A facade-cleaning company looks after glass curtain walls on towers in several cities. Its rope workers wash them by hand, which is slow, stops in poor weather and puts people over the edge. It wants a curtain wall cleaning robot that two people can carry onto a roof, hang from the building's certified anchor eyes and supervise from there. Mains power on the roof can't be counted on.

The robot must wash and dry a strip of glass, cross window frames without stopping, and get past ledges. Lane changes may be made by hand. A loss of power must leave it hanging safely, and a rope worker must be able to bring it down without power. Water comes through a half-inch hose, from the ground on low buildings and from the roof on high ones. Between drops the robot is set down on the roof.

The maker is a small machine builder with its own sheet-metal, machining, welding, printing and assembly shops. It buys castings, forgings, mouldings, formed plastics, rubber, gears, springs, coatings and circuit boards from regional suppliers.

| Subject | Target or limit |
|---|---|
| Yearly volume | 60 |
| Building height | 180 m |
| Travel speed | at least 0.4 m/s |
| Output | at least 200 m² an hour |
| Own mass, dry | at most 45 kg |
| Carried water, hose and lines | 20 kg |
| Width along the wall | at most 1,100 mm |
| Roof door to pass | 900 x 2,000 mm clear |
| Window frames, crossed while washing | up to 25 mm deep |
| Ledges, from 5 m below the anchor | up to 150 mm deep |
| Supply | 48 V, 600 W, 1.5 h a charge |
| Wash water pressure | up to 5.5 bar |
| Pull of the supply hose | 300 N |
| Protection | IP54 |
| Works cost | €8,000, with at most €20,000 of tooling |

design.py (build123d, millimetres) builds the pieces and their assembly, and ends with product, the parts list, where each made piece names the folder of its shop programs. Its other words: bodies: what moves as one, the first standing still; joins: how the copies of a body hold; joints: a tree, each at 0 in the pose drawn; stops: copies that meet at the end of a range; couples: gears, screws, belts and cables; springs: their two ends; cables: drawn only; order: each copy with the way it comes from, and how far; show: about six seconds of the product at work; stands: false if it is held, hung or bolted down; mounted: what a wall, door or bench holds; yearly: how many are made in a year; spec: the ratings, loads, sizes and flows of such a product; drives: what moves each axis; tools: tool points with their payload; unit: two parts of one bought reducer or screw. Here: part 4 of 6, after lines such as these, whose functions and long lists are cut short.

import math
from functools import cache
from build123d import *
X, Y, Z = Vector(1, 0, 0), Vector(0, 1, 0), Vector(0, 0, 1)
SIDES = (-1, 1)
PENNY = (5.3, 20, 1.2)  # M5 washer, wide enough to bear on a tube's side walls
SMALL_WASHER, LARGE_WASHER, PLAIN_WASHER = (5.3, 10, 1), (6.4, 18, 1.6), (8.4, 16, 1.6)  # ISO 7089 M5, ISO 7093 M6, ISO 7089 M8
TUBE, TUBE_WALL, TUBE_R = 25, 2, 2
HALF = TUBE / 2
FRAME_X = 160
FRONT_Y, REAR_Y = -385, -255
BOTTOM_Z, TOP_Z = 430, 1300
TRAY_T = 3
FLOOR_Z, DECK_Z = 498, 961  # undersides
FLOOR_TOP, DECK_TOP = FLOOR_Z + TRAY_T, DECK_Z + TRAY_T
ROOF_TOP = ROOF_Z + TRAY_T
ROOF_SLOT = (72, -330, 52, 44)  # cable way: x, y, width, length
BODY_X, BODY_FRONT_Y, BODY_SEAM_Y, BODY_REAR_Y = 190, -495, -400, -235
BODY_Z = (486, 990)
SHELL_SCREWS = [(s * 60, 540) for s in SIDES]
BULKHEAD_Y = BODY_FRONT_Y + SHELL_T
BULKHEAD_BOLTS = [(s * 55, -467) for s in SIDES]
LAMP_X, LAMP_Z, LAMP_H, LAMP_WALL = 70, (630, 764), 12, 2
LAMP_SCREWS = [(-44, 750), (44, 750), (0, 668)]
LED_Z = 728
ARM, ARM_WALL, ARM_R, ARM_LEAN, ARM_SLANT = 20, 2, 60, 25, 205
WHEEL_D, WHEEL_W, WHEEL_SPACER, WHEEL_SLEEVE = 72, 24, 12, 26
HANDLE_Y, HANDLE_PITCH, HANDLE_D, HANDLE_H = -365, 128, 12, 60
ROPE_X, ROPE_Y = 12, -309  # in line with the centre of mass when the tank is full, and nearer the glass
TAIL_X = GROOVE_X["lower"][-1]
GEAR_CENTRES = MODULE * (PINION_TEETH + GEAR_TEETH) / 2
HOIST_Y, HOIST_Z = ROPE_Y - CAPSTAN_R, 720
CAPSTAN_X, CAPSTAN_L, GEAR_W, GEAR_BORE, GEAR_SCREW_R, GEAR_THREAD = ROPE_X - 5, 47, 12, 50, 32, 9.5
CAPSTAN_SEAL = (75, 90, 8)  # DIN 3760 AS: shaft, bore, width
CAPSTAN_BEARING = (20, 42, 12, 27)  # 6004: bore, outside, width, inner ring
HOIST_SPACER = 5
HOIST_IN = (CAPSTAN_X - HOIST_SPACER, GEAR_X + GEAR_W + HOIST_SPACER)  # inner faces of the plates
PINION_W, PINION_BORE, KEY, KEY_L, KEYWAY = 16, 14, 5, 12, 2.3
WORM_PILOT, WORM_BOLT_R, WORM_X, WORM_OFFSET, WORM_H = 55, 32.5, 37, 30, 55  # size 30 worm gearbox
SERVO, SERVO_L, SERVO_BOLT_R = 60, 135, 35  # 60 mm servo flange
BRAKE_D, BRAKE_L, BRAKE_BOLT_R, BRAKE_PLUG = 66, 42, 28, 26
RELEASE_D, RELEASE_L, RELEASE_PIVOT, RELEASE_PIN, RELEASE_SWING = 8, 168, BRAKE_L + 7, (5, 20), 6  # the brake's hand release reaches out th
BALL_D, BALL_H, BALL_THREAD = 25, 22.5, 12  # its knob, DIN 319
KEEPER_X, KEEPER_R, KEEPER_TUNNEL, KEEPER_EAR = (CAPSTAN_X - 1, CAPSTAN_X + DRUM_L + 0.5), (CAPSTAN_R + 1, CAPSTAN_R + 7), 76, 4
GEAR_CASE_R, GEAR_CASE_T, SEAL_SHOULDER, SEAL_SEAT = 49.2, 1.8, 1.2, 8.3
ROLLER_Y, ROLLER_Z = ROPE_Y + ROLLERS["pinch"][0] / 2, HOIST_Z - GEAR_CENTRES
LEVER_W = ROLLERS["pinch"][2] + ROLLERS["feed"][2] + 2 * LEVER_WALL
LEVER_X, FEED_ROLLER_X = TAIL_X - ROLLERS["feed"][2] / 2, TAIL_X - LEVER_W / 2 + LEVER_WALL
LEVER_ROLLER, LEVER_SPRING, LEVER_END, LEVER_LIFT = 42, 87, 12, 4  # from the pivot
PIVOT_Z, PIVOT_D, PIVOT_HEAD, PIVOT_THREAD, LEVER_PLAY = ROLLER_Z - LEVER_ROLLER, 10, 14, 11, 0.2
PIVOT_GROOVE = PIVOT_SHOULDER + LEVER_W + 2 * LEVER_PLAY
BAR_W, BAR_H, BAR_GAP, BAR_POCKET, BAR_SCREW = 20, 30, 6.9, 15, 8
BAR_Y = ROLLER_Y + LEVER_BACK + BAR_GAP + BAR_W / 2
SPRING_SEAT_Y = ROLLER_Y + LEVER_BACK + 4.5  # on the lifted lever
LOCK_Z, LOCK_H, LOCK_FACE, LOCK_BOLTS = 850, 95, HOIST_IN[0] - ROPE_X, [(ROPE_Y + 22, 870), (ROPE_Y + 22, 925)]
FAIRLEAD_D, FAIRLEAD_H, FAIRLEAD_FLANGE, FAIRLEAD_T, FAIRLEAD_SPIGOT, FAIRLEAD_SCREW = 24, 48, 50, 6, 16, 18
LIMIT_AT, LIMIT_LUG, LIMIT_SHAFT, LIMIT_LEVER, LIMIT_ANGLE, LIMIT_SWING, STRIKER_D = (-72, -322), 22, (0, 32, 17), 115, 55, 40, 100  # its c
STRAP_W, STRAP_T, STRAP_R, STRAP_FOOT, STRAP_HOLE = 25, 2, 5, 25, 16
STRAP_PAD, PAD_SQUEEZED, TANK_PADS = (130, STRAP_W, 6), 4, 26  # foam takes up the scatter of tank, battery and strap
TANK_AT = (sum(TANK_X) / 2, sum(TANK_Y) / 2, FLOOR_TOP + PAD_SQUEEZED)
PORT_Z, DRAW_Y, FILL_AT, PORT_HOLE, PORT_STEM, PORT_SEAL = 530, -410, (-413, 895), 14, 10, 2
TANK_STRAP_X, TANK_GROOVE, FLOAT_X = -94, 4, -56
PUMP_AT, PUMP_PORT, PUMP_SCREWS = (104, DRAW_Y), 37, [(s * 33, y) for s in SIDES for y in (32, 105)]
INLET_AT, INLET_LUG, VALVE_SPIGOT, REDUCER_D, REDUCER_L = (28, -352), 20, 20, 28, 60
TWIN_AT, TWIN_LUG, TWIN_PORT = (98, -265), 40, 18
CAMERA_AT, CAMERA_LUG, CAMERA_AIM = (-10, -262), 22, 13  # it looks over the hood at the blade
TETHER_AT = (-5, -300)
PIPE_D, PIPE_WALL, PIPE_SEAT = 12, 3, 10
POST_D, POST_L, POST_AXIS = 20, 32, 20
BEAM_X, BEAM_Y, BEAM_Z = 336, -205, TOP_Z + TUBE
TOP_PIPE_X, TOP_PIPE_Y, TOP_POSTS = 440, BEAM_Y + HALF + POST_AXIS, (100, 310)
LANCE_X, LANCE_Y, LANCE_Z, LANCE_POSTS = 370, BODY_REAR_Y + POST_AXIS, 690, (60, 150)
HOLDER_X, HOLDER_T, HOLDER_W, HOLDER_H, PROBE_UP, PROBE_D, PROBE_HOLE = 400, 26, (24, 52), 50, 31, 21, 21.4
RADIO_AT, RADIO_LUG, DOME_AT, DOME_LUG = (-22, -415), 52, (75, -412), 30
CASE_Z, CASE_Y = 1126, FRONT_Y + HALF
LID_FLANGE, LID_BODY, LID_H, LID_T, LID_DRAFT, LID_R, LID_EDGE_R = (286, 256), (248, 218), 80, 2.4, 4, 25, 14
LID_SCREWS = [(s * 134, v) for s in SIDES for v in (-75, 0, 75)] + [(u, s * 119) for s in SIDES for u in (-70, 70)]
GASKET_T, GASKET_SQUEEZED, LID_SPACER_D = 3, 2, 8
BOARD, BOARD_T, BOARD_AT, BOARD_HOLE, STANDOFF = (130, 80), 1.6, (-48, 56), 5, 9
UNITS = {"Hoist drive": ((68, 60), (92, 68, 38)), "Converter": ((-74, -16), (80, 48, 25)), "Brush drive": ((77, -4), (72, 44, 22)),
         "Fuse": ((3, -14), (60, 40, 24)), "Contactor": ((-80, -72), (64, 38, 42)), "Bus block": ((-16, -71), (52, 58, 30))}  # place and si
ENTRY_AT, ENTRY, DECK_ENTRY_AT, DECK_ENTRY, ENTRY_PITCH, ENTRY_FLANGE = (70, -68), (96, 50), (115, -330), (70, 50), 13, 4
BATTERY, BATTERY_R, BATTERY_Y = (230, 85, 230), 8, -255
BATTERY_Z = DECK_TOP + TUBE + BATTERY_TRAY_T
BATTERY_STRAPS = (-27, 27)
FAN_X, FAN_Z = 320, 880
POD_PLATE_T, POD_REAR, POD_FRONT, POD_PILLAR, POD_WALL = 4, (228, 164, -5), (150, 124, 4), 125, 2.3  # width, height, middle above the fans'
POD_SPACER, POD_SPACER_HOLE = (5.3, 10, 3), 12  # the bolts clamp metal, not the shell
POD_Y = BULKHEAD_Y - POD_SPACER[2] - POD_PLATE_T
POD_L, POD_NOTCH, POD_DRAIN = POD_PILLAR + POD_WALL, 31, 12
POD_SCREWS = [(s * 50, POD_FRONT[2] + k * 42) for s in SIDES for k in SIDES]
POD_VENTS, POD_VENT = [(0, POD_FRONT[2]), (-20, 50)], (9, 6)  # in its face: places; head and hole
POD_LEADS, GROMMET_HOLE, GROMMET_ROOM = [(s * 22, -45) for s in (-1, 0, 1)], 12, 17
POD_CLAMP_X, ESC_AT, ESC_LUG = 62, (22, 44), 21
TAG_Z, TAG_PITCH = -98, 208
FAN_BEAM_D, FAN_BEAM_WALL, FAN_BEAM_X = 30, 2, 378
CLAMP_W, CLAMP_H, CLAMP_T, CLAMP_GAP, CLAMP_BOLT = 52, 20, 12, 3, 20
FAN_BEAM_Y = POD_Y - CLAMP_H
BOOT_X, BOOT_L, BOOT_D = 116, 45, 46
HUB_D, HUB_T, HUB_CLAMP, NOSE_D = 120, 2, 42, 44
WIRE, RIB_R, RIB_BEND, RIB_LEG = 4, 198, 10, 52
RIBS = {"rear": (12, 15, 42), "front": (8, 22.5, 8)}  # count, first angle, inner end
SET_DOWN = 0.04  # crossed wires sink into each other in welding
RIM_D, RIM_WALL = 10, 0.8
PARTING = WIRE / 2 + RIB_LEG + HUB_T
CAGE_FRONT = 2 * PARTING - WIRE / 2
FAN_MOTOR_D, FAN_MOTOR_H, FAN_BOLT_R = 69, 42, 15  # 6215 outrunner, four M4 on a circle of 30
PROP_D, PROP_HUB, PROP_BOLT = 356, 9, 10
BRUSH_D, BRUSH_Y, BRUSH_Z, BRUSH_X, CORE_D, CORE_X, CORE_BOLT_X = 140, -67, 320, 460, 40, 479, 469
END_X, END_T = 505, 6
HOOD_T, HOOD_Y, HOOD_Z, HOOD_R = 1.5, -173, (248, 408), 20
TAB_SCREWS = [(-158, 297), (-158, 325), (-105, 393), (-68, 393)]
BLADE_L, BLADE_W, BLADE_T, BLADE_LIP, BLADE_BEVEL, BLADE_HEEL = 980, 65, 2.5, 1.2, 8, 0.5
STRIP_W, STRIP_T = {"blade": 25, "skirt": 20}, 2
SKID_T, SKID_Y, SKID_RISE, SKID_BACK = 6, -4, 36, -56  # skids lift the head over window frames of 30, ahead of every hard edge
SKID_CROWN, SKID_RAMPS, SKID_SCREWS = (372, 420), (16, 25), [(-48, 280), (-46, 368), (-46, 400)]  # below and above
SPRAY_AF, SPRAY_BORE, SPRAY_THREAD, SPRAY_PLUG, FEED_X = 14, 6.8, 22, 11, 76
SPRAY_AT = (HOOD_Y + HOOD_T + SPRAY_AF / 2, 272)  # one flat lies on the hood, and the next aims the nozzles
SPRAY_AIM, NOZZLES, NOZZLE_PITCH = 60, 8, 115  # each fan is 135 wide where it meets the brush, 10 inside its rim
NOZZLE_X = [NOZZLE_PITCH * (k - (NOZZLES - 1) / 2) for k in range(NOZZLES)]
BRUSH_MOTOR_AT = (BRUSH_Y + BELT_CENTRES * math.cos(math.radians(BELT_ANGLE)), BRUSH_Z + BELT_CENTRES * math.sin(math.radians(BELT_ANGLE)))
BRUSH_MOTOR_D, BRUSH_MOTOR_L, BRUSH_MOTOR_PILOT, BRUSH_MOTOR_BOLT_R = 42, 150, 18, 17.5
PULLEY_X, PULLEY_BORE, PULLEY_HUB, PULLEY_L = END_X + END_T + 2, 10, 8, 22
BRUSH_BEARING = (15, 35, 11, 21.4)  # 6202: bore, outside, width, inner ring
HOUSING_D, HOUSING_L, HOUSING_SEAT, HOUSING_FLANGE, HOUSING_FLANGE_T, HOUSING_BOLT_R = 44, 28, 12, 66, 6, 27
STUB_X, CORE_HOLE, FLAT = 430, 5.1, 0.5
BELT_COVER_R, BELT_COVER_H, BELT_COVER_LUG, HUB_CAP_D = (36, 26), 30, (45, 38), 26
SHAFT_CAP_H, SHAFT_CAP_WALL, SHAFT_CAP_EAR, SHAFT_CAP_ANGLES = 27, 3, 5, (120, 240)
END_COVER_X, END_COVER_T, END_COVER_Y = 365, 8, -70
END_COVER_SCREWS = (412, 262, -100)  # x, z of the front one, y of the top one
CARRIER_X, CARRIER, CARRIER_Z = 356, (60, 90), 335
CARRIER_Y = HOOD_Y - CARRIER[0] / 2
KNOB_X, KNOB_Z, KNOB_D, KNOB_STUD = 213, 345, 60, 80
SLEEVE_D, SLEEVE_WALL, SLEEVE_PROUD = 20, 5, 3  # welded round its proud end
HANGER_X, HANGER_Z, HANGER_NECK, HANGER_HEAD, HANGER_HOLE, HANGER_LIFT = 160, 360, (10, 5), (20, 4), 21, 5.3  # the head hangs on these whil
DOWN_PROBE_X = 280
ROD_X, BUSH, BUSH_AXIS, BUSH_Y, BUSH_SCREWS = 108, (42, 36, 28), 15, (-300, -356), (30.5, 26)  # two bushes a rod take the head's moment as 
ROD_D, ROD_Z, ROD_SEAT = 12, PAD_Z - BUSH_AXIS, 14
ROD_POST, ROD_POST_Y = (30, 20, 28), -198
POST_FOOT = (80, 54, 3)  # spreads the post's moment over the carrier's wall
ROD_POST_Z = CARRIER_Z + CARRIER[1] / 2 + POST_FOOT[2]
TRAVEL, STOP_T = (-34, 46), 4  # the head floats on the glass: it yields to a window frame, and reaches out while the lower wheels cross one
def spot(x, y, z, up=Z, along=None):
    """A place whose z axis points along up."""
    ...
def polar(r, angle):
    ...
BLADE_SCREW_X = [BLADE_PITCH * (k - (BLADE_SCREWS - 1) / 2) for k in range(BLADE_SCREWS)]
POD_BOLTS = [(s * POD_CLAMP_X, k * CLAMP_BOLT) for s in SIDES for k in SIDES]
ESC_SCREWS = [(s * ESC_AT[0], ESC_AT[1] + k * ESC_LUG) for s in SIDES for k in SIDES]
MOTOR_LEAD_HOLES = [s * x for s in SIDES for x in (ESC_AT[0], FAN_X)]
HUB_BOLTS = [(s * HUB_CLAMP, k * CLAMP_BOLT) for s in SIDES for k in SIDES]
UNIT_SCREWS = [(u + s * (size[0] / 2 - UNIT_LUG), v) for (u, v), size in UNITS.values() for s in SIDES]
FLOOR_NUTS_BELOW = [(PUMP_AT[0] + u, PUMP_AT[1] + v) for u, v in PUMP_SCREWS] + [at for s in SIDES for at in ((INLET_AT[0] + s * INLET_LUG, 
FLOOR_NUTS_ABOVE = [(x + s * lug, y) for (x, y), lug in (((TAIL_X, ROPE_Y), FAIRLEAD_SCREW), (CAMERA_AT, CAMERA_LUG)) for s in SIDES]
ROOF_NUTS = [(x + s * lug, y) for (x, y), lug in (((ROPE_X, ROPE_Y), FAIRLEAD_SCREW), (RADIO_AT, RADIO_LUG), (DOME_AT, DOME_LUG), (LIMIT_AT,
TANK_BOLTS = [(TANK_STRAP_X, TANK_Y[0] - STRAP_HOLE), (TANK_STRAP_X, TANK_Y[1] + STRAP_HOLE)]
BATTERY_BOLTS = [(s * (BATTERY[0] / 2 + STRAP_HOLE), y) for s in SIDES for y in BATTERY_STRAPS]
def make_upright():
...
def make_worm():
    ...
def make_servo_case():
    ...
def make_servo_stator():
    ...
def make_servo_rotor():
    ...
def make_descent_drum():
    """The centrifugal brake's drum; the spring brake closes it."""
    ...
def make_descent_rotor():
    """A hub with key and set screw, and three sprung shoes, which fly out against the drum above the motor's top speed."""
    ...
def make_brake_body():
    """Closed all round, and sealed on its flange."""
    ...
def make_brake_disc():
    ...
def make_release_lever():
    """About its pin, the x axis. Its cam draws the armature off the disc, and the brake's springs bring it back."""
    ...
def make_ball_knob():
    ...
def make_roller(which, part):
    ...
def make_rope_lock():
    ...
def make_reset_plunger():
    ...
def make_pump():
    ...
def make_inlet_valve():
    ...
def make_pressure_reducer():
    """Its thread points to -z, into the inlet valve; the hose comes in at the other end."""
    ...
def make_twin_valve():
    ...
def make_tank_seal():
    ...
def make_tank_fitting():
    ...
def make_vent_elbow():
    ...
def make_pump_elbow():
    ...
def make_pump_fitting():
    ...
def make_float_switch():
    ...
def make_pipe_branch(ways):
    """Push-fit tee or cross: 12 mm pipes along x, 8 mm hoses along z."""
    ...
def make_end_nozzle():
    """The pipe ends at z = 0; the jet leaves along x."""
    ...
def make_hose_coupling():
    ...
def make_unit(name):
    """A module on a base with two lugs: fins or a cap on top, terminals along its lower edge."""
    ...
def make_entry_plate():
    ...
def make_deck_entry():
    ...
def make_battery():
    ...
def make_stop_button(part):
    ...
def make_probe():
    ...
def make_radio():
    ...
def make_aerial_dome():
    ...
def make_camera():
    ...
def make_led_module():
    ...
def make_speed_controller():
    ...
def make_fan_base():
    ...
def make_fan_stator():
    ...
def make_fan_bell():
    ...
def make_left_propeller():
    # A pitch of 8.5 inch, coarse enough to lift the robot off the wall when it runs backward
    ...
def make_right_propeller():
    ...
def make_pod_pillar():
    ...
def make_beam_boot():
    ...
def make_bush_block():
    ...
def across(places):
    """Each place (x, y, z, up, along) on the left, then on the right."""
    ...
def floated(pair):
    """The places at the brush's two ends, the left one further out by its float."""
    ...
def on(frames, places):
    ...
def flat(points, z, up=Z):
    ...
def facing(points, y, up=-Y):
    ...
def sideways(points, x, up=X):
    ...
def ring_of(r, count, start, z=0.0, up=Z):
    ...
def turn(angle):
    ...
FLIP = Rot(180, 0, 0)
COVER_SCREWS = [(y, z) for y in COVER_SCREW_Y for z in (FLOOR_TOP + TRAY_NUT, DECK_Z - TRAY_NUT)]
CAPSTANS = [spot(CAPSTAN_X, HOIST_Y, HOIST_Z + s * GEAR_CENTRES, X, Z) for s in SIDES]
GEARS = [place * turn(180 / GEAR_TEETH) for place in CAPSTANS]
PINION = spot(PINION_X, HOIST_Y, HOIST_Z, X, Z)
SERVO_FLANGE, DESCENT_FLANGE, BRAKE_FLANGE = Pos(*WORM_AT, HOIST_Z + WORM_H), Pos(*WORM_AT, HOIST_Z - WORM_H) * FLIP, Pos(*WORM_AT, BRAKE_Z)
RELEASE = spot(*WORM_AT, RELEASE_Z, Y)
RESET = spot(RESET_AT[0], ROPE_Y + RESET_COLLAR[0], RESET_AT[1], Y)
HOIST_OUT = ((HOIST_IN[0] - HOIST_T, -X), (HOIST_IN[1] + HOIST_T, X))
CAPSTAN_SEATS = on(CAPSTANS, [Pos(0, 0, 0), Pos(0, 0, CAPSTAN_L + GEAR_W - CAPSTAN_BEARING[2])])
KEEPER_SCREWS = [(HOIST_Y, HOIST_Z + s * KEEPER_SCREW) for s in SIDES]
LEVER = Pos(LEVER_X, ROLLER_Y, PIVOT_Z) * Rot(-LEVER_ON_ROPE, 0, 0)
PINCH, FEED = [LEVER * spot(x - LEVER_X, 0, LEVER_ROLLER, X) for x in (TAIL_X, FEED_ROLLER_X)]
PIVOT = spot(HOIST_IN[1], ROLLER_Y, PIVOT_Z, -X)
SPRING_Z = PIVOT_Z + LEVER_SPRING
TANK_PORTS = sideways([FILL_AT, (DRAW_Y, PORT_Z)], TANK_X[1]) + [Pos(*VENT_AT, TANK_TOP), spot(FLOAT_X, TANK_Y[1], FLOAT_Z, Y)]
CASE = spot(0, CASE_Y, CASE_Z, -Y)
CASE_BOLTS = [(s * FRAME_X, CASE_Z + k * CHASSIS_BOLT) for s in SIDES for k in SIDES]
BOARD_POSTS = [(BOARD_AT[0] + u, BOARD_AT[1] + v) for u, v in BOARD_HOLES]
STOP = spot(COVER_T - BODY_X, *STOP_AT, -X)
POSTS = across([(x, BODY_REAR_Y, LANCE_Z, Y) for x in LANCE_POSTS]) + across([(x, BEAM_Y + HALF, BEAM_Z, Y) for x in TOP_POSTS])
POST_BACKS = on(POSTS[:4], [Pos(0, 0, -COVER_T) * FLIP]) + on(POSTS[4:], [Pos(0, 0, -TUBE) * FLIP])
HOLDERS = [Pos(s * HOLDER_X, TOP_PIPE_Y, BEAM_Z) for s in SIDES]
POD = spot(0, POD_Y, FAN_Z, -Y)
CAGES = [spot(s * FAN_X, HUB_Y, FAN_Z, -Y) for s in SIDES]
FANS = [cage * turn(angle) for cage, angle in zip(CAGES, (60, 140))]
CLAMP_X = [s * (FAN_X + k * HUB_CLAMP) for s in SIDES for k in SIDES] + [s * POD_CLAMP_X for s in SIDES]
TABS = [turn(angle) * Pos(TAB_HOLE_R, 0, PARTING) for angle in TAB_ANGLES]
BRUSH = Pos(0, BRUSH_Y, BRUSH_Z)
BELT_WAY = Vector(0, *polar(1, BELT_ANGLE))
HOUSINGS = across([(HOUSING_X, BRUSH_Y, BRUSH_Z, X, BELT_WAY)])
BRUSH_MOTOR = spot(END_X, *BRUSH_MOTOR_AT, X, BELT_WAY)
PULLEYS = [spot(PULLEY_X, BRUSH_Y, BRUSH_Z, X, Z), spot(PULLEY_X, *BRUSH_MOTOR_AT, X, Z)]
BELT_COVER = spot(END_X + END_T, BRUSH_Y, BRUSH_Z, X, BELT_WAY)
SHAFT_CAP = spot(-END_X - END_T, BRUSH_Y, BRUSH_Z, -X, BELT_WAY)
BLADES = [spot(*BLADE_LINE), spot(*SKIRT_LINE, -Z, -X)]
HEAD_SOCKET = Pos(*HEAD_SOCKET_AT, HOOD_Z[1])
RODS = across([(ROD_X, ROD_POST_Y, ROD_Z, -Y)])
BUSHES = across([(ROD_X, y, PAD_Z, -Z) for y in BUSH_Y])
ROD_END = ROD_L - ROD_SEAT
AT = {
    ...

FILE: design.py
    "Gearbox screw": on([spot(HOIST_IN[1], HOIST_Y, HOIST_Z, -X)], ring_of(WORM_BOLT_R, 4, 45)),
    "Pinion key": [PINION * Pos(PINION_BORE / 2 - 3, 0, PINION_W / 2)],
    "Pinion": [PINION],
    "Pinion washer": [PINION * FLIP],
    "Pinion screw": [PINION * FLIP * Pos(0, 0, PENNY[2])],
    "Capstan": GEARS[:1],
    "Upper capstan": GEARS[1:],
    "Capstan gear": on(GEARS, [Pos(0, 0, CAPSTAN_L)]),
    "Gear screw": on(GEARS, ring_of(GEAR_SCREW_R, 6, 0, CAPSTAN_L + GEAR_W)),
    "Capstan bearing inner": CAPSTAN_SEATS,
    "Capstan bearing outer": CAPSTAN_SEATS,
    "Capstan axle": on(CAPSTANS, [Pos(0, 0, -HOIST_SPACER)]),
    "Axle spacer": on(CAPSTANS, [Pos(0, 0, -HOIST_SPACER), Pos(0, 0, CAPSTAN_L + GEAR_W)]),
    "Axle washer": [spot(x, HOIST_Y, HOIST_Z + s * GEAR_CENTRES, up) for x, up in HOIST_OUT for s in SIDES],
    "Axle screw": [spot(x, HOIST_Y, HOIST_Z + s * GEAR_CENTRES, up) * Pos(0, 0, 2) for x, up in HOIST_OUT for s in SIDES],
    "Pinch pivot": [PIVOT],
    "Pivot screw": [spot(x, ROLLER_Y, PIVOT_Z, up) for x, up in HOIST_OUT],
    "Pivot circlip": [PIVOT * Pos(0, 0, PIVOT_GROOVE + 0.05)],
    "Pinch lever": [LEVER],
    "Pinch roller": [PINCH],
    "Pinch roller bearing": [PINCH],
    "Feed roller": [FEED],
    "Feed roller bearing": [FEED],
    "Roller bolt": [LEVER * spot(-LEVER_W / 2, 0, LEVER_ROLLER, -X)],
    "Roller nut": [LEVER * spot(LEVER_W / 2, 0, LEVER_ROLLER, X)],
    "Spring bar": [Pos(HOIST_IN[0], BAR_Y, SPRING_Z)],
    "Pinch spring": [spot(LEVER_X, SPRING_SEAT_Y, SPRING_Z, Y)],
    "Bar screw": [spot(x, BAR_Y, SPRING_Z + s * BAR_SCREW, up) for x, up in HOIST_OUT for s in SIDES],
    "Rope keeper": [Pos(0, HOIST_Y, HOIST_Z)],
    "Gear case": [Pos(0, HOIST_Y, HOIST_Z)],
    "Capstan seal": on(CAPSTANS, [Pos(0, 0, KEEPER_X[1] + SEAL_SHOULDER + CAPSTAN_SEAL[2] - CAPSTAN_X) * FLIP]),  # open toward the grease, the dust lip toward the rope
    "Keeper screw": sideways(KEEPER_SCREWS, KEEPER_X[1] - KEEPER_EAR, -X),
    "Keeper nut": sideways(KEEPER_SCREWS, *HOIST_OUT[1]),
    "Rope lock": [Pos(ROPE_X, ROPE_Y, LOCK_Z)],
    "Lock reset": [RESET],
    "Lock screw": sideways(LOCK_BOLTS, *HOIST_OUT[0]),
    "Hoist motor": [SERVO_FLANGE],
    "Hoist stator": [SERVO_FLANGE],
    "Hoist rotor": [SERVO_FLANGE],

    "Hoist motor screw": on([SERVO_FLANGE], ring_of(SERVO_BOLT_R, 4, 45, 8)),
    "Descent brake": [DESCENT_FLANGE],
    "Descent brake rotor": [DESCENT_FLANGE],
    "Brake": [BRAKE_FLANGE],
    "Brake disc": [BRAKE_FLANGE],
    "Brake release lever": [RELEASE],
    "Release knob": [RELEASE * Pos(0, 0, RELEASE_L - BALL_THREAD + 1)],
    "Brake screw": on([BRAKE_FLANGE], ring_of(BRAKE_BOLT_R, 3, 90, BRAKE_L)),
    "Fairlead": [spot(TAIL_X, ROPE_Y, FLOOR_Z, -Z), Pos(ROPE_X, ROPE_Y, ROOF_TOP)],
    "Fairlead screw": flat(FLOOR_NUTS_ABOVE[:2], FLOOR_Z - FAIRLEAD_T, -Z) + flat(ROOF_NUTS[:2], ROOF_TOP + FAIRLEAD_T),
    # water
    "Tank": [Pos(*TANK_AT)],
    "Tank seal": TANK_PORTS,
    "Tank fitting": on(TANK_PORTS[:2], [Pos(0, 0, PORT_SEAL)]),
    "Vent elbow": on(TANK_PORTS[2:3], [Pos(0, 0, PORT_SEAL)]),
    "Float switch": on(TANK_PORTS[-1:], [Pos(0, 0, PORT_SEAL)]),
    "Tank pad": [Pos(TANK_AT[0] + s * TANK_PADS, TANK_AT[1], FLOOR_TOP) * turn(90) for s in SIDES],
    "Tank strap": [Pos(TANK_STRAP_X, TANK_AT[1], FLOOR_TOP) * turn(90)],
    "Tank bolt": flat(TANK_BOLTS, FLOOR_Z, -Z),
    "Tank nut": flat(TANK_BOLTS, FLOOR_TOP + STRAP_T),
    "Pump": [Pos(*PUMP_AT, FLOOR_TOP)],
    "Pump fitting": [spot(PUMP_AT[0] - PUMP_PORT, DRAW_Y, PORT_Z, -X)],
    "Pump elbow": [Pos(*PUMP_AT, PORT_Z + PUMP_PORT)],
    "Inlet valve": [Pos(*INLET_AT, FLOOR_TOP)],
    "Pressure reducer": [spot(*INLET_AT, FLOOR_TOP - VALVE_SPIGOT, -Z)],
    "Twin valve": [Pos(*TWIN_AT, FLOOR_TOP)],
    "Floor screw": flat(FLOOR_NUTS_BELOW, FLOOR_TOP + 3),
    "Tether eye": [spot(*TETHER_AT, FLOOR_Z, -Z)],
    "Tether nut": [Pos(*TETHER_AT, FLOOR_TOP)],
    "Hose coupling": [Pos(*TETHER_AT, 0)],
    "Camera": [spot(*CAMERA_AT, FLOOR_Z, -Z, -X)],
    "Camera screw": flat(FLOOR_NUTS_ABOVE[2:], FLOOR_Z - 3, -Z),
    # blue body
    "Bulkhead": [Pos(0, BULKHEAD_Y, FLOOR_TOP)],
    "Bulkhead foot nut": flat(BULKHEAD_BOLTS, FLOOR_TOP + TRAY_T) + flat(BULKHEAD_BOLTS, DECK_Z - TRAY_T, -Z),
    "Bulkhead screw": flat(BULKHEAD_BOLTS, FLOOR_Z, -Z) + flat(BULKHEAD_BOLTS, DECK_TOP),
    "Pod nut": facing([(x, FAN_Z + z) for x, z in POD_BOLTS], BULKHEAD_Y + TRAY_T, Y),
    "Shell nut": facing(SHELL_SCREWS + LAMP_SCREWS, BULKHEAD_Y + TRAY_T, Y),
    "Bulkhead grommet": facing([(0, LED_Z)], BULKHEAD_Y + TRAY_T, Y),
    "Front shell": [Pos(0, BODY_FRONT_Y, sum(BODY_Z) / 2)],
    "Shell screw": facing(SHELL_SCREWS, BODY_FRONT_Y),
    "LED module": [spot(0, BODY_FRONT_Y, LED_Z, -Y)],
    "Lamp lens": [spot(0, BODY_FRONT_Y, LED_Z, -Y)],
    "Lamp screw": facing(LAMP_SCREWS, BODY_FRONT_Y - LAMP_H),
    "Rear cover": [Pos(0, BODY_REAR_Y, BODY_Z[0])],
    "Cover screw": across([(BODY_X, y, z, X) for y, z in COVER_SCREWS]),
    "Stop button": [STOP],
    "Stop button head": [STOP],
    "Stop button nut": [STOP],
    "Stop button contacts": [STOP],
    # pre-wetting pipes and top plate
    "Top beam": [Pos(0, BEAM_Y, BEAM_Z)],
    "Top beam plug": across([(BEAM_X, BEAM_Y, BEAM_Z, X)]),
    "Top beam washer": across([(FRAME_X, BEAM_Y, BEAM_Z + HALF), (FRAME_X, BEAM_Y, TOP_Z - HALF, -Z)]),
    "Top beam bolt": across([(FRAME_X, BEAM_Y, BEAM_Z + HALF + PENNY[2])]),
    "Top beam nut": across([(FRAME_X, BEAM_Y, TOP_Z - HALF - PENNY[2], -Z)]),
    "Pipe post": POSTS,
    "Post washer": POST_BACKS,
    "Lance post screw": on(POST_BACKS[:4], [Pos(0, 0, PENNY[2])]),
    "Top post screw": on(POST_BACKS[4:], [Pos(0, 0, PENNY[2])]),
    "Pipe set screw": on(POSTS, [Pos(0, 0, POST_AXIS + PIPE_D / 2 + 6)]),
    "Lance": across([(PIPE_SEAT, LANCE_Y, LANCE_Z, X)]),
    "Top pipe": across([(PIPE_SEAT, TOP_PIPE_Y, BEAM_Z, X)]),
    "Pipe cross": [Pos(0, LANCE_Y, LANCE_Z)],
    "Pipe tee": [Pos(0, TOP_PIPE_Y, BEAM_Z)],
    "End nozzle": across([(LANCE_X, LANCE_Y, LANCE_Z, X)]) + across([(TOP_PIPE_X, TOP_PIPE_Y, BEAM_Z, X)]),
    "Probe holder": HOLDERS,
    "Holder insert": on(HOLDERS, [spot(0, -HOLDER_T / 2, 0, -Y)]),
    "Holder set screw": on(HOLDERS, [spot(0, -PIPE_D / 2 - 6, 0, -Y)]),
    "Probe": on(HOLDERS, [spot(0, HOLDER_T / 2, PROBE_UP, Y)]),
    "Limit switch": [Pos(*LIMIT_AT, ROOF_TOP)],
    "Limit switch lever": [Pos(*LIMIT_AT, ROOF_TOP)],
    "Radio": [Pos(*RADIO_AT, ROOF_TOP)],
    "Aerial dome": [Pos(*DOME_AT, ROOF_TOP)],
    "Radio screw": flat(ROOF_NUTS[2:6], ROOF_TOP + 3),
    "Switch screw": flat(ROOF_NUTS[6:], ROOF_TOP + 3),
    # electronics
    "Chassis": [CASE],
    "Chassis nut": on([CASE], flat(LID_SCREWS, -TRAY_T, -Z)),
    "Unit nut": on([CASE], flat(UNIT_SCREWS, -TRAY_T, -Z)),
    "Board standoff": on([CASE], flat(BOARD_POSTS, -TRAY_T)),
    "Control board": [CASE * Pos(*BOARD_AT, STANDOFF)],
    "Board screw": on([CASE], flat(BOARD_POSTS, STANDOFF + BOARD_T)),
    **{name: [CASE * Pos(*at)] for name, (at, _) in UNITS.items()},
    "Unit screw": on([CASE], flat(UNIT_SCREWS, 3)),
    "Cable entry": [CASE * Pos(*ENTRY_AT)],
    "Chassis washer": facing(CASE_BOLTS, FRONT_Y - HALF),
    "Chassis bolt": facing(CASE_BOLTS, FRONT_Y - HALF - PENNY[2]),
    "Chassis lock nut": facing(CASE_BOLTS, CASE_Y + TRAY_T, Y),
    "Case gasket": [CASE],
    "Lid spacer": on([CASE], flat(LID_SCREWS, 0)),
    "Case lid": [CASE * Pos(0, 0, GASKET_SQUEEZED)],
    "Lid screw": on([CASE], flat(LID_SCREWS, GASKET_SQUEEZED + LID_T)),
    "Battery": [Pos(0, BATTERY_Y, BATTERY_Z)],
    "Battery pad": [Pos(0, BATTERY_Y + y, BATTERY_Z + BATTERY[2]) for y in BATTERY_STRAPS],
    "Battery strap": [Pos(0, BATTERY_Y + y, BATTERY_Z) for y in BATTERY_STRAPS],
    "Battery screw": flat([(x, BATTERY_Y + y) for x, y in BATTERY_BOLTS], BATTERY_Z + STRAP_T),
    # pod, fans and cages
    "Pod spacer": facing([(x, FAN_Z + z) for x, z in POD_BOLTS], BULKHEAD_Y),
    "Pod plate": [POD * Pos(0, 0, -POD_PLATE_T)],
    "Pod grommet": on([POD], flat(POD_LEADS, 0)),
    "Tag rail": [POD * Pos(0, TAG_Z)],
    "Tag rail screw": on([POD], flat([(s * TAG_PITCH / 2, TAG_Z) for s in SIDES], -POD_PLATE_T, -Z)),
    "Speed controller": on([POD], [Pos(s * ESC_AT[0], ESC_AT[1]) for s in SIDES]),
    "Controller screw": on([POD], flat(ESC_SCREWS, 2)),
    "Pod bolt": on([POD], flat(POD_BOLTS, 2 * CLAMP_H)),
    "Pod pillar": on([POD], flat(POD_SCREWS, 0)),
    "Pod": [POD],
    "Pod vent": on([POD], flat(POD_VENTS, POD_L)),
    "Pod screw": on([POD], flat(POD_SCREWS, POD_L)),
    "Fan beam": [Pos(0, FAN_BEAM_Y, FAN_Z)],
    "Beam grommet": facing([(x, FAN_Z) for x in MOTOR_LEAD_HOLES], FAN_BEAM_Y),
    "Fan beam plug": across([(FAN_BEAM_X, FAN_BEAM_Y, FAN_Z, X)]),
    "Beam boot": across([(BOOT_X, FAN_BEAM_Y, FAN_Z, X)]),
    "Beam clamp": [spot(x, FAN_BEAM_Y, FAN_Z, X, -Z) for x in CLAMP_X],
    "Clamp bolt": on(CAGES, flat(HUB_BOLTS, 0)),
    "Clamp nut": on(CAGES, flat(HUB_BOLTS, -HUB_T - 2 * CLAMP_H, -Z)),
    "Cage hub": CAGES,
    "Cage nose": on(CAGES, [Pos(0, 0, CAGE_FRONT + WIRE / 2)]),
    "Rear rib": on(CAGES, [turn(RIBS["rear"][1] + 360 * k / RIBS["rear"][0]) * Pos(0, 0, WIRE / 2) for k in range(RIBS["rear"][0])]),
    "Front rib": on(CAGES, [turn(RIBS["front"][1] + 360 * k / RIBS["front"][0]) * Pos(0, 0, CAGE_FRONT) * FLIP for k in range(RIBS["front"][0])]),
    **{f"{name} ring": on(CAGES, [Pos(0, 0, 1.5 * WIRE - SET_DOWN), Pos(0, 0, CAGE_FRONT - WIRE + SET_DOWN)]) for name in ("Inner", "Middle", "Outer")},
    "Side ring": on(CAGES, [Pos(0, 0, z) for z in (RIB_BEND + WIRE, PARTING + HUB_T + WIRE / 2, 80)]),
    "Cage rim": on(CAGES, [Pos(0, 0, PARTING - HUB_T - RIM_D / 2), Pos(0, 0, CAGE_FRONT - RIB_BEND - 0.5)]),
    "Cage tab": on(CAGES, on(TABS, [Pos(0, 0, -HUB_T)]) + TABS),
    "Cage screw": on(CAGES, on(TABS, [Pos(0, 0, HUB_T)])),
    "Cage nut": on(CAGES, on(TABS, [Pos(0, 0, -HUB_T) * FLIP])),
    "Fan motor": CAGES,
    "Fan stator": CAGES,
    "Fan bell": FANS,
    "Fan motor screw": on(CAGES, ring_of(FAN_BOLT_R, 4, 45, -HUB_T, -Z)),
    "Left propeller": [FANS[0] * Pos(0, 0, FAN_MOTOR_H)],
    "Right propeller": [FANS[1] * Pos(0, 0, FAN_MOTOR_H)],
    "Propeller screw": on(FANS, flat([(s * PROP_BOLT, 0) for s in SIDES], FAN_MOTOR_H + PROP_HUB)),
    # head slide
    "Bush block": BUSHES,
    "Bush screw": on(BUSHES, flat([(s * BUSH_SCREWS[0] / 2, k * BUSH_SCREWS[1] / 2) for s in SIDES for k in SIDES], BUSH[2] - 4)),
    "Carrier": [Pos(0, CARRIER_Y, CARRIER_Z)],
    "Carrier plug": across([(CARRIER_X, CARRIER_Y, CARRIER_Z, X)]),
    "Knob sleeve": across([(KNOB_X, HOOD_Y - TUBE_WALL, KNOB_Z, -Y)]),
    "Down probe": [spot(DOWN_PROBE_X, CARRIER_Y, CARRIER_Z - CARRIER[1] / 2, -Z)],
    "Carrier grommet": [Pos(DOWN_PROBE_X, CARRIER_Y, CARRIER_Z + CARRIER[1] / 2)],
    "Post foot": across([(ROD_X, CARRIER_Y, ROD_POST_Z - POST_FOOT[2])]),
    "Rod post": across([(ROD_X, ROD_POST_Y, ROD_POST_Z)]),
    "Guide rod": on(RODS, [Pos(0, 0, -ROD_SEAT)]),
    "Rod screw": on(RODS, [Pos(0, 0, -ROD_POST[1]) * FLIP, Pos(0, 0, ROD_END + LARGE_WASHER[2])]),
    "Rod washer": on(RODS, [Pos(0, 0, ROD_END)]),
    "Stop ring": on(RODS, [Pos(0, 0, ROD_END - STOP_T)]),
    "Stop sleeve": RODS,
    "Head spring": RODS,
    "Handwheel": across([(KNOB_X, HOOD_Y - CARRIER[0] - SLEEVE_PROUD, KNOB_Z, -Y)]),
    # head
    "Hood": [BRUSH],
    "Hood tab nut": across([(END_X - HOOD_T, y, z, -X) for y, z in TAB_SCREWS]),
    "Blade nut": on(BLADES, flat([(x, 0) for x in BLADE_SCREW_X], -HOOD_T, -Z)),
    "End cover nut": across([(END_COVER_SCREWS[0], HOOD_Y + HOOD_T, END_COVER_SCREWS[1], Y)]) + across([(END_COVER_SCREWS[0], END_COVER_SCREWS[2], HOOD_Z[1] - HOOD_T, -Z)]),
    "Hood rivet nut": across([(KNOB_X, HOOD_Y, KNOB_Z, -Y)]),
    "Hanger stud": across([(HANGER_X, HOOD_Y, HANGER_Z, -Y)]),
    "Hanger screw": across([(HANGER_X, HOOD_Y + HOOD_T, HANGER_Z, Y)]),
    "Head socket": [HEAD_SOCKET],
    "Head socket nut": [HEAD_SOCKET],
    "Head plug": [HEAD_SOCKET],
    "Spray bar": [Pos(0, *SPRAY_AT)],
    "Spray bar plug": across([(END_X - SPRAY_PLUG, *SPRAY_AT, X)]),
    "Fan nozzle": [spot(x, *SPRAY_AT, (0, *polar(1, SPRAY_AIM))) * Pos(0, 0, SPRAY_AF / 2) for x in NOZZLE_X],
    "Feed fitting": [spot(FEED_X, SPRAY_AT[0] - SPRAY_AF / 2, SPRAY_AT[1], -Y)],
    "Spray bar screw": across([(END_X + END_T, *SPRAY_AT, X)]),
    "End plate": [spot(x, BRUSH_Y, BRUSH_Z, X) for x in (-END_X - END_T, END_X)],
    "End plate screw": across([(END_X + END_T, y, z, X) for y, z in TAB_SCREWS]),
    "Skid": [spot(x, BRUSH_Y, BRUSH_Z, X) for x in (-END_X - END_T - SKID_T, END_X + END_T)],
    "Skid screw": across([(END_X + END_T + SKID_T, y, z, X) for y, z in SKID_SCREWS]),
    "Bearing housing": HOUSINGS,
    "Housing screw": on(HOUSINGS, ring_of(HOUSING_BOLT_R, 3, 60, HOUSING_L)),
    "Lip seal": HOUSINGS,
    "Brush bearing inner": floated(on(HOUSINGS, [Pos(0, 0, HOUSING_SEAT)])),
    "Brush bearing outer": floated(on(HOUSINGS, [Pos(0, 0, HOUSING_SEAT)])),
    "Bore circlip": on(HOUSINGS[1:], [Pos(0, 0, HOUSING_SEAT + BRUSH_BEARING[2] + 0.05)]),  # the left bearing floats
    "Shaft circlip": floated(on(HOUSINGS, [Pos(0, 0, HOUSING_SEAT + BRUSH_BEARING[2] + 0.05)])),
    "Roller brush": [spot(0, BRUSH_Y, BRUSH_Z, X, Z)],
    "Stub shaft": floated(across([(STUB_X, BRUSH_Y, BRUSH_Z, X, Z)])),
    "Core bolt": floated(across([(CORE_BOLT_X, BRUSH_Y, BRUSH_Z + CORE_D / 2)])),
    "Core nut": floated(across([(CORE_BOLT_X, BRUSH_Y, BRUSH_Z - CORE_D / 2, -Z)])),
    "Brush motor": [BRUSH_MOTOR],
    "Brush motor shaft": [spot(END_X, *BRUSH_MOTOR_AT, X, Z)],
    "Brush motor screw": on([BRUSH_MOTOR], ring_of(BRUSH_MOTOR_BOLT_R, 4, 45, END_T)),
    "Pulley": PULLEYS,
    "Pulley set screw": on(PULLEYS, [spot(PULLEY_BORE / 2 - FLAT + 6, 0, PULLEY_HUB / 2, X)]),
    "Belt": [spot(PULLEY_X + (PULLEY_HUB + PULLEY_L) / 2, BRUSH_Y, BRUSH_Z, X, BELT_WAY)],
    "Belt cover": [BELT_COVER],
    "Belt cover screw": on([BELT_COVER], flat([(BELT_COVER_LUG[0], s * BELT_COVER_LUG[1]) for s in SIDES], 4)),
    "Hub cap": [BELT_COVER * Pos(0, 0, BELT_COVER_H)],
    "Shaft cap": [SHAFT_CAP],
    "Shaft cap screw": on([SHAFT_CAP], flat([polar(HOUSING_BOLT_R, a) for a in SHAFT_CAP_ANGLES], SHAFT_CAP_EAR)),
    "Rubber blade": BLADES,
    "Blade strip": [BLADES[0] * Pos(0, 0, BLADE_T)],
    "Skirt strip": [BLADES[1] * Pos(0, 0, BLADE_T)],
    "Blade screw": on(BLADES, flat([(x, 0) for x in BLADE_SCREW_X], BLADE_T + STRIP_T)),
    "Left end cover": [BRUSH],
    "Right end cover": [BRUSH],
    "End cover screw": across([(END_COVER_SCREWS[0], HOOD_Y - END_COVER_T, END_COVER_SCREWS[1], -Y)]) + across([(END_COVER_SCREWS[0], END_COVER_SCREWS[2], HOOD_Z[1] + END_COVER_T)]),
}

if __name__ == "__main__":
    assembly = Compound(children=[
        *[at * make_floor() for at in AT["Floor"]],  # Floor
        *[at * make_deck() for at in AT["Deck"]],  # Deck
        *[at * make_upright() for at in AT["Upright"]],  # Upright
        *[at * make_rail() for at in AT["Rail"]],  # Rail
        *[at * make_cross_tube() for at in AT["Cross tube"]],  # Cross tube
        *[at * make_top_plate() for at in AT["Top plate"]],  # Top plate
        *[at * make_battery_tray() for at in AT["Battery tray"]],  # Battery tray
        *[at * make_slide_pad() for at in AT["Slide pad"]],  # Slide pad
        *[at * make_clinch_nut(4) for at in AT["Cover nut"]],  # Cover nut
        *[at * make_clinch_nut(4) for at in AT["Lower nut"]],  # Lower nut
        *[at * make_clinch_nut(4) for at in AT["Upper nut"]],  # Upper nut
        *[at * make_clinch_nut(5) for at in AT["Battery nut"]],  # Battery nut
        *[at * make_rivet_nut(4) for at in AT["Block nut"]],  # Block nut
        *[at * make_tube_plug(TUBE, TUBE, TUBE_WALL) for at in AT["Rail plug"]],  # Rail plug
        *[at * make_grommet(TRAY_T) for at in AT["Floor grommet"]],  # Floor grommet
        *[at * make_deck_entry() for at in AT["Deck entry"]],  # Deck entry
        *[at * make_edge_guard(*ROOF_SLOT[2:]) for at in AT["Top edge guard"]],  # Top edge guard
        *[at * make_upper_leg() for at in AT["Upper leg"]],  # Upper leg
        *[at * make_lower_leg() for at in AT["Lower leg"]],  # Lower leg
        *[at * make_screw("button", 5, 35) for at in AT["Leg bolt"]],  # Leg bolt
        *[at * make_lock_nut(5) for at in AT["Leg nut"]],  # Leg nut
        *[at * make_corner_block() for at in AT["Corner block"]],  # Corner block
        *[at * make_screw("cap", 4, 16) for at in AT["Block screw"]],  # Block screw
        *[at * make_leg_cap() for at in AT["Leg cap"]],  # Leg cap
        *[at * make_arm_plate() for at in AT["Arm plate"]],  # Arm plate
        *[at * make_washer(*SMALL_WASHER) for at in AT["Plate washer"]],  # Plate washer
        *[at * make_screw("button", 5, 20) for at in AT["Plate bolt"]],  # Plate bolt
        *[at * make_rivet_nut(5) for at in AT["Plate nut"]],  # Plate nut
        *[at * make_handle(HANDLE_PITCH, HANDLE_D, HANDLE_H, 5) for at in AT["Grip"]],  # Grip
        *[at * make_screw("button", 5, 12) for at in AT["Grip screw"]],  # Grip screw
        *[at * make_shoulder_screw() for at in AT["Arm bolt"]],  # Arm bolt
        *[at * make_arm_block() for at in AT["Arm block"]],  # Arm block
        *[at * make_wheel_arm() for at in AT["Wheel arm"]],  # Wheel arm
        *[at * make_washer(*LARGE_WASHER) for at in AT["Arm washer"]],  # Arm washer
        *[at * make_lock_nut(6) for at in AT["Arm nut"]],  # Arm nut
        *[at * make_tube_plug(ARM, ARM, ARM_WALL) for at in AT["Arm plug"]],  # Arm plug
        *[at * make_washer(8.2, 18, WHEEL_SPACER) for at in AT["Wheel spacer"]],  # Wheel spacer
        *[at * make_wheel("sleeve") for at in AT["Wheel bearing"]],  # Wheel bearing
        *[at * make_wheel("hub") for at in AT["Wheel hub"]],  # Wheel hub
        *[at * make_wheel("tyre") for at in AT["Wheel tyre"]],  # Wheel tyre
        *[at * make_screw("button", 8, 70) for at in AT["Wheel bolt"]],  # Wheel bolt
        *[at * make_washer(*PLAIN_WASHER) for at in AT["Wheel washer"]],  # Wheel washer
        *[at * make_lock_nut(8) for at in AT["Wheel nut"]],  # Wheel nut
        *[at * make_rope_eye() for at in AT["Rope eye"]],  # Rope eye
        *[at * make_striker() for at in AT["Striker"]],  # Striker
        *[at * make_lock_plate() for at in AT["Lock plate"]],  # Lock plate
        *[at * make_drive_plate() for at in AT["Drive plate"]],  # Drive plate
        *[at * make_clinch_nut(6) for at in AT["Hoist nut"]],  # Hoist nut
        *[at * make_screw("cap", 6, 14) for at in AT["Hoist screw"]],  # Hoist screw
        *[at * make_worm_case() for at in AT["Worm gearbox"]],  # Worm gearbox
        *[at * make_worm_wheel() for at in AT["Worm wheel"]],  # Worm wheel
        *[at * make_worm() for at in AT["Worm"]],  # Worm
        *[at * make_screw("button", 6, 14) for at in AT["Gearbox screw"]],  # Gearbox screw
        *[at * make_key() for at in AT["Pinion key"]],  # Pinion key
        *[at * make_pinion() for at in AT["Pinion"]],  # Pinion
        *[at * make_washer(*PENNY) for at in AT["Pinion washer"]],  # Pinion washer
        *[at * make_screw("button", 5, 12) for at in AT["Pinion screw"]],  # Pinion screw
        *[at * make_capstan() for at in AT["Capstan"]],  # Capstan
        *[at * make_upper_capstan() for at in AT["Upper capstan"]],  # Upper capstan
        *[at * make_capstan_gear() for at in AT["Capstan gear"]],  # Capstan gear
        *[at * make_screw("button", 5, 20) for at in AT["Gear screw"]],  # Gear screw
        *[at * make_bearing_ring(CAPSTAN_BEARING, "inner") for at in AT["Capstan bearing inner"]],  # Capstan bearing inner
        *[at * make_bearing_ring(CAPSTAN_BEARING, "outer") for at in AT["Capstan bearing outer"]],  # Capstan bearing outer
        *[at * make_capstan_axle() for at in AT["Capstan axle"]],  # Capstan axle
        *[at * make_axle_spacer() for at in AT["Axle spacer"]],  # Axle spacer
        *[at * make_washer(8.4, 24, 2) for at in AT["Axle washer"]],  # Axle washer
        *[at * make_screw("button", 8, 16) for at in AT["Axle screw"]],  # Axle screw
        *[at * make_pinch_pivot() for at in AT["Pinch pivot"]],  # Pinch pivot
        *[at * make_screw("button", 6, 12) for at in AT["Pivot screw"]],  # Pivot screw
        *[at * make_circlip(10) for at in AT["Pivot circlip"]],  # Pivot circlip
        *[at * make_pinch_lever() for at in AT["Pinch lever"]],  # Pinch lever
        *[at * make_roller("pinch", "tyre") for at in AT["Pinch roller"]],  # Pinch roller
        *[at * make_roller("pinch", "sleeve") for at in AT["Pinch roller bearing"]],  # Pinch roller bearing
        *[at * make_roller("feed", "tyre") for at in AT["Feed roller"]],  # Feed roller
        *[at * make_roller("feed", "sleeve") for at in AT["Feed roller bearing"]],  # Feed roller bearing
        *[at * make_screw("button", 6, 50) for at in AT["Roller bolt"]],  # Roller bolt
        *[at * make_lock_nut(6) for at in AT["Roller nut"]],  # Roller nut
        *[at * make_spring_bar() for at in AT["Spring bar"]],  # Spring bar
        *[at * make_pinch_spring() for at in AT["Pinch spring"]],  # Pinch spring
        *[at * make_screw("button", 5, 14) for at in AT["Bar screw"]],  # Bar screw
        *[at * make_rope_keeper() for at in AT["Rope keeper"]],  # Rope keeper
        *[at * make_gear_case() for at in AT["Gear case"]],  # Gear case
        *[at * make_lip_seal(CAPSTAN_SEAL) for at in AT["Capstan seal"]],  # Capstan seal
        *[at * make_screw("button", 4, 40) for at in AT["Keeper screw"]],  # Keeper screw
        *[at * make_clinch_nut(4) for at in AT["Keeper nut"]],  # Keeper nut
        *[at * make_rope_lock() for at in AT["Rope lock"]],  # Rope lock
        *[at * make_reset_plunger() for at in AT["Lock reset"]],  # Lock reset
        *[at * make_screw("button", 6, 14) for at in AT["Lock screw"]],  # Lock screw
        *[at * make_servo_case() for at in AT["Hoist motor"]],  # Hoist motor
        *[at * make_servo_stator() for at in AT["Hoist stator"]],  # Hoist stator
        *[at * make_servo_rotor() for at in AT["Hoist rotor"]],  # Hoist rotor
        *[at * make_screw("cap", 5, 16) for at in AT["Hoist motor screw"]],  # Hoist motor screw
        *[at * make_descent_drum() for at in AT["Descent brake"]],  # Descent brake
        *[at * make_descent_rotor() for at in AT["Descent brake rotor"]],  # Descent brake rotor
        *[at * make_brake_body() for at in AT["Brake"]],  # Brake
        *[at * make_brake_disc() for at in AT["Brake disc"]],  # Brake disc
        *[at * make_release_lever() for at in AT["Brake release lever"]],  # Brake release lever
        *[at * make_ball_knob() for at in AT["Release knob"]],  # Release knob
        *[at * make_screw("cap", 4, 70) for at in AT["Brake screw"]],  # Brake screw
        *[at * make_fairlead() for at in AT["Fairlead"]],  # Fairlead
        *[at * make_screw("button", 4, 12) for at in AT["Fairlead screw"]],  # Fairlead screw
        *[at * make_tank() for at in AT["Tank"]],  # Tank
        *[at * make_tank_seal() for at in AT["Tank seal"]],  # Tank seal
        *[at * make_tank_fitting() for at in AT["Tank fitting"]],  # Tank fitting
        *[at * make_vent_elbow() for at in AT["Vent elbow"]],  # Vent elbow
        *[at * make_float_switch() for at in AT["Float switch"]],  # Float switch
        *[at * make_strap_pad() for at in AT["Tank pad"]],  # Tank pad
        *[at * make_tank_strap() for at in AT["Tank strap"]],  # Tank strap
        *[at * make_screw("button", 5, 12) for at in AT["Tank bolt"]],  # Tank bolt

        *[at * make_lock_nut(5) for at in AT["Tank nut"]],  # Tank nut
        *[at * make_pump() for at in AT["Pump"]],  # Pump
        *[at * make_pump_fitting() for at in AT["Pump fitting"]],  # Pump fitting
        *[at * make_pump_elbow() for at in AT["Pump elbow"]],  # Pump elbow
        *[at * make_inlet_valve() for at in AT["Inlet valve"]],  # Inlet valve
        *[at * make_pressure_reducer() for at in AT["Pressure reducer"]],  # Pressure reducer
        *[at * make_twin_valve() for at in AT["Twin valve"]],  # Twin valve
        *[at * make_screw("button", 4, 10) for at in AT["Floor screw"]],  # Floor screw
        *[at * make_eye_bolt() for at in AT["Tether eye"]],  # Tether eye
        *[at * make_lock_nut(6) for at in AT["Tether nut"]],  # Tether nut
        *[at * make_hose_coupling() for at in AT["Hose coupling"]],  # Hose coupling
        *[at * make_camera() for at in AT["Camera"]],  # Camera
        *[at * make_screw("button", 4, 10) for at in AT["Camera screw"]],  # Camera screw
        *[at * make_bulkhead() for at in AT["Bulkhead"]],  # Bulkhead
        *[at * make_clinch_nut(5) for at in AT["Bulkhead foot nut"]],  # Bulkhead foot nut
        *[at * make_screw("button", 5, 10) for at in AT["Bulkhead screw"]],  # Bulkhead screw
        *[at * make_clinch_nut(5) for at in AT["Pod nut"]],  # Pod nut
        *[at * make_clinch_nut(4) for at in AT["Shell nut"]],  # Shell nut
        *[at * make_grommet(TRAY_T) for at in AT["Bulkhead grommet"]],  # Bulkhead grommet
        *[at * make_front_shell() for at in AT["Front shell"]],  # Front shell
        *[at * make_screw("button", 4, 10) for at in AT["Shell screw"]],  # Shell screw
        *[at * make_led_module() for at in AT["LED module"]],  # LED module
        *[at * make_lamp_lens() for at in AT["Lamp lens"]],  # Lamp lens
        *[at * make_screw("button", 4, 20) for at in AT["Lamp screw"]],  # Lamp screw
        *[at * make_rear_cover() for at in AT["Rear cover"]],  # Rear cover
        *[at * make_screw("button", 4, 8) for at in AT["Cover screw"]],  # Cover screw
        *[at * make_stop_button("body") for at in AT["Stop button"]],  # Stop button
        *[at * make_stop_button("head") for at in AT["Stop button head"]],  # Stop button head
        *[at * make_stop_button("nut") for at in AT["Stop button nut"]],  # Stop button nut
        *[at * make_stop_button("contacts") for at in AT["Stop button contacts"]],  # Stop button contacts
        *[at * make_top_beam() for at in AT["Top beam"]],  # Top beam
        *[at * make_tube_plug(TUBE, TUBE, TUBE_WALL) for at in AT["Top beam plug"]],  # Top beam plug
        *[at * make_washer(*PENNY) for at in AT["Top beam washer"]],  # Top beam washer
        *[at * make_screw("button", 5, 60) for at in AT["Top beam bolt"]],  # Top beam bolt
        *[at * make_lock_nut(5) for at in AT["Top beam nut"]],  # Top beam nut
        *[at * make_pipe_post() for at in AT["Pipe post"]],  # Pipe post
        *[at * make_washer(*PENNY) for at in AT["Post washer"]],  # Post washer
        *[at * make_screw("button", 5, 12) for at in AT["Lance post screw"]],  # Lance post screw
        *[at * make_screw("button", 5, 35) for at in AT["Top post screw"]],  # Top post screw
        *[at * make_screw("set", 5, 6) for at in AT["Pipe set screw"]],  # Pipe set screw
        *[at * make_lance() for at in AT["Lance"]],  # Lance
        *[at * make_top_pipe() for at in AT["Top pipe"]],  # Top pipe
        *[at * make_pipe_branch((-1, 1)) for at in AT["Pipe cross"]],  # Pipe cross
        *[at * make_pipe_branch((-1,)) for at in AT["Pipe tee"]],  # Pipe tee
        *[at * make_end_nozzle() for at in AT["End nozzle"]],  # End nozzle
        *[at * make_probe_holder() for at in AT["Probe holder"]],  # Probe holder
        *[at * make_insert() for at in AT["Holder insert"]],  # Holder insert
        *[at * make_screw("set", 5, 6) for at in AT["Holder set screw"]],  # Holder set screw
        *[at * make_probe() for at in AT["Probe"]],  # Probe
        *[at * make_limit_switch("body") for at in AT["Limit switch"]],  # Limit switch
        *[at * make_limit_switch("lever") for at in AT["Limit switch lever"]],  # Limit switch lever
        *[at * make_radio() for at in AT["Radio"]],  # Radio
        *[at * make_aerial_dome() for at in AT["Aerial dome"]],  # Aerial dome
        *[at * make_screw("button", 4, 10) for at in AT["Radio screw"]],  # Radio screw
        *[at * make_screw("button", 4, 10) for at in AT["Switch screw"]],  # Switch screw
        *[at * make_chassis() for at in AT["Chassis"]],  # Chassis
        *[at * make_clinch_nut(4) for at in AT["Chassis nut"]],  # Chassis nut
        *[at * make_blind_nut() for at in AT["Unit nut"]],  # Unit nut
        *[at * make_standoff() for at in AT["Board standoff"]],  # Board standoff
        *[at * make_control_board() for at in AT["Control board"]],  # Control board
        *[at * make_screw("button", 3, 6) for at in AT["Board screw"]],  # Board screw
        *[at * make_unit("Hoist drive") for at in AT["Hoist drive"]],  # Hoist drive
        *[at * make_unit("Converter") for at in AT["Converter"]],  # Converter
        *[at * make_unit("Brush drive") for at in AT["Brush drive"]],  # Brush drive
        *[at * make_unit("Fuse") for at in AT["Fuse"]],  # Fuse
        *[at * make_unit("Contactor") for at in AT["Contactor"]],  # Contactor
        *[at * make_unit("Bus block") for at in AT["Bus block"]],  # Bus block
        *[at * make_screw("button", 4, 12) for at in AT["Unit screw"]],  # Unit screw
        *[at * make_entry_plate() for at in AT["Cable entry"]],  # Cable entry
        *[at * make_washer(*PENNY) for at in AT["Chassis washer"]],  # Chassis washer
        *[at * make_screw("button", 5, 40) for at in AT["Chassis bolt"]],  # Chassis bolt
        *[at * make_lock_nut(5) for at in AT["Chassis lock nut"]],  # Chassis lock nut
        *[at * make_case_gasket() for at in AT["Case gasket"]],  # Case gasket
        *[at * make_washer(4.3, LID_SPACER_D, GASKET_SQUEEZED) for at in AT["Lid spacer"]],  # Lid spacer
        *[at * make_case_lid() for at in AT["Case lid"]],  # Case lid
        *[at * make_screw("button", 4, 10) for at in AT["Lid screw"]],  # Lid screw
        *[at * make_battery() for at in AT["Battery"]],  # Battery
        *[at * make_strap_pad() for at in AT["Battery pad"]],  # Battery pad
        *[at * make_battery_strap() for at in AT["Battery strap"]],  # Battery strap
        *[at * make_thumb_screw() for at in AT["Battery screw"]],  # Battery screw
        *[at * make_washer(*POD_SPACER) for at in AT["Pod spacer"]],  # Pod spacer
        *[at * make_pod_plate() for at in AT["Pod plate"]],  # Pod plate
        *[at * make_grommet(BULKHEAD_Y + TRAY_T - POD_Y) for at in AT["Pod grommet"]],  # Pod grommet
        *[at * make_handle(TAG_PITCH, 10, 30, 4) for at in AT["Tag rail"]],  # Tag rail
        *[at * make_screw("countersunk", 4, 12) for at in AT["Tag rail screw"]],  # Tag rail screw
        *[at * make_speed_controller() for at in AT["Speed controller"]],  # Speed controller
        *[at * make_screw("button", 3, 6) for at in AT["Controller screw"]],  # Controller screw
        *[at * make_screw("cap", 5, 55) for at in AT["Pod bolt"]],  # Pod bolt
        *[at * make_pod_pillar() for at in AT["Pod pillar"]],  # Pod pillar
        *[at * make_pod() for at in AT["Pod"]],  # Pod
        *[at * make_round_plug(*POD_VENT) for at in AT["Pod vent"]],  # Pod vent
        *[at * make_screw("button", 4, 10) for at in AT["Pod screw"]],  # Pod screw
        *[at * make_fan_beam() for at in AT["Fan beam"]],  # Fan beam
        *[at * make_beam_grommet() for at in AT["Beam grommet"]],  # Beam grommet
        *[at * make_round_plug(FAN_BEAM_D, FAN_BEAM_D - 2 * FAN_BEAM_WALL) for at in AT["Fan beam plug"]],  # Fan beam plug
        *[at * make_beam_boot() for at in AT["Beam boot"]],  # Beam boot
        *[at * make_beam_clamp() for at in AT["Beam clamp"]],  # Beam clamp
        *[at * make_screw("cap", 5, 50) for at in AT["Clamp bolt"]],  # Clamp bolt
        *[at * make_lock_nut(5) for at in AT["Clamp nut"]],  # Clamp nut
        *[at * make_cage_hub() for at in AT["Cage hub"]],  # Cage hub
        *[at * make_cage_nose() for at in AT["Cage nose"]],  # Cage nose
        *[at * make_rear_rib() for at in AT["Rear rib"]],  # Rear rib
        *[at * make_front_rib() for at in AT["Front rib"]],  # Front rib
        *[at * make_inner_ring() for at in AT["Inner ring"]],  # Inner ring
        *[at * make_middle_ring() for at in AT["Middle ring"]],  # Middle ring
        *[at * make_outer_ring() for at in AT["Outer ring"]],  # Outer ring
        *[at * make_side_ring() for at in AT["Side ring"]],  # Side ring
        *[at * make_cage_rim() for at in AT["Cage rim"]],  # Cage rim
        *[at * make_cage_tab() for at in AT["Cage tab"]],  # Cage tab
        *[at * make_screw("button", 4, 10) for at in AT["Cage screw"]],  # Cage screw
        *[at * make_lock_nut(4) for at in AT["Cage nut"]],  # Cage nut
        *[at * make_fan_base() for at in AT["Fan motor"]],  # Fan motor
        *[at * make_fan_stator() for at in AT["Fan stator"]],  # Fan stator
        *[at * make_fan_bell() for at in AT["Fan bell"]],  # Fan bell
        *[at * make_screw("button", 4, 8) for at in AT["Fan motor screw"]],  # Fan motor screw
        *[at * make_left_propeller() for at in AT["Left propeller"]],  # Left propeller
        *[at * make_right_propeller() for at in AT["Right propeller"]],  # Right propeller
        *[at * make_screw("cap", 3, 16) for at in AT["Propeller screw"]],  # Propeller screw
        *[at * make_bush_block() for at in AT["Bush block"]],  # Bush block
        *[at * make_screw("cap", 4, 30) for at in AT["Bush screw"]],  # Bush screw
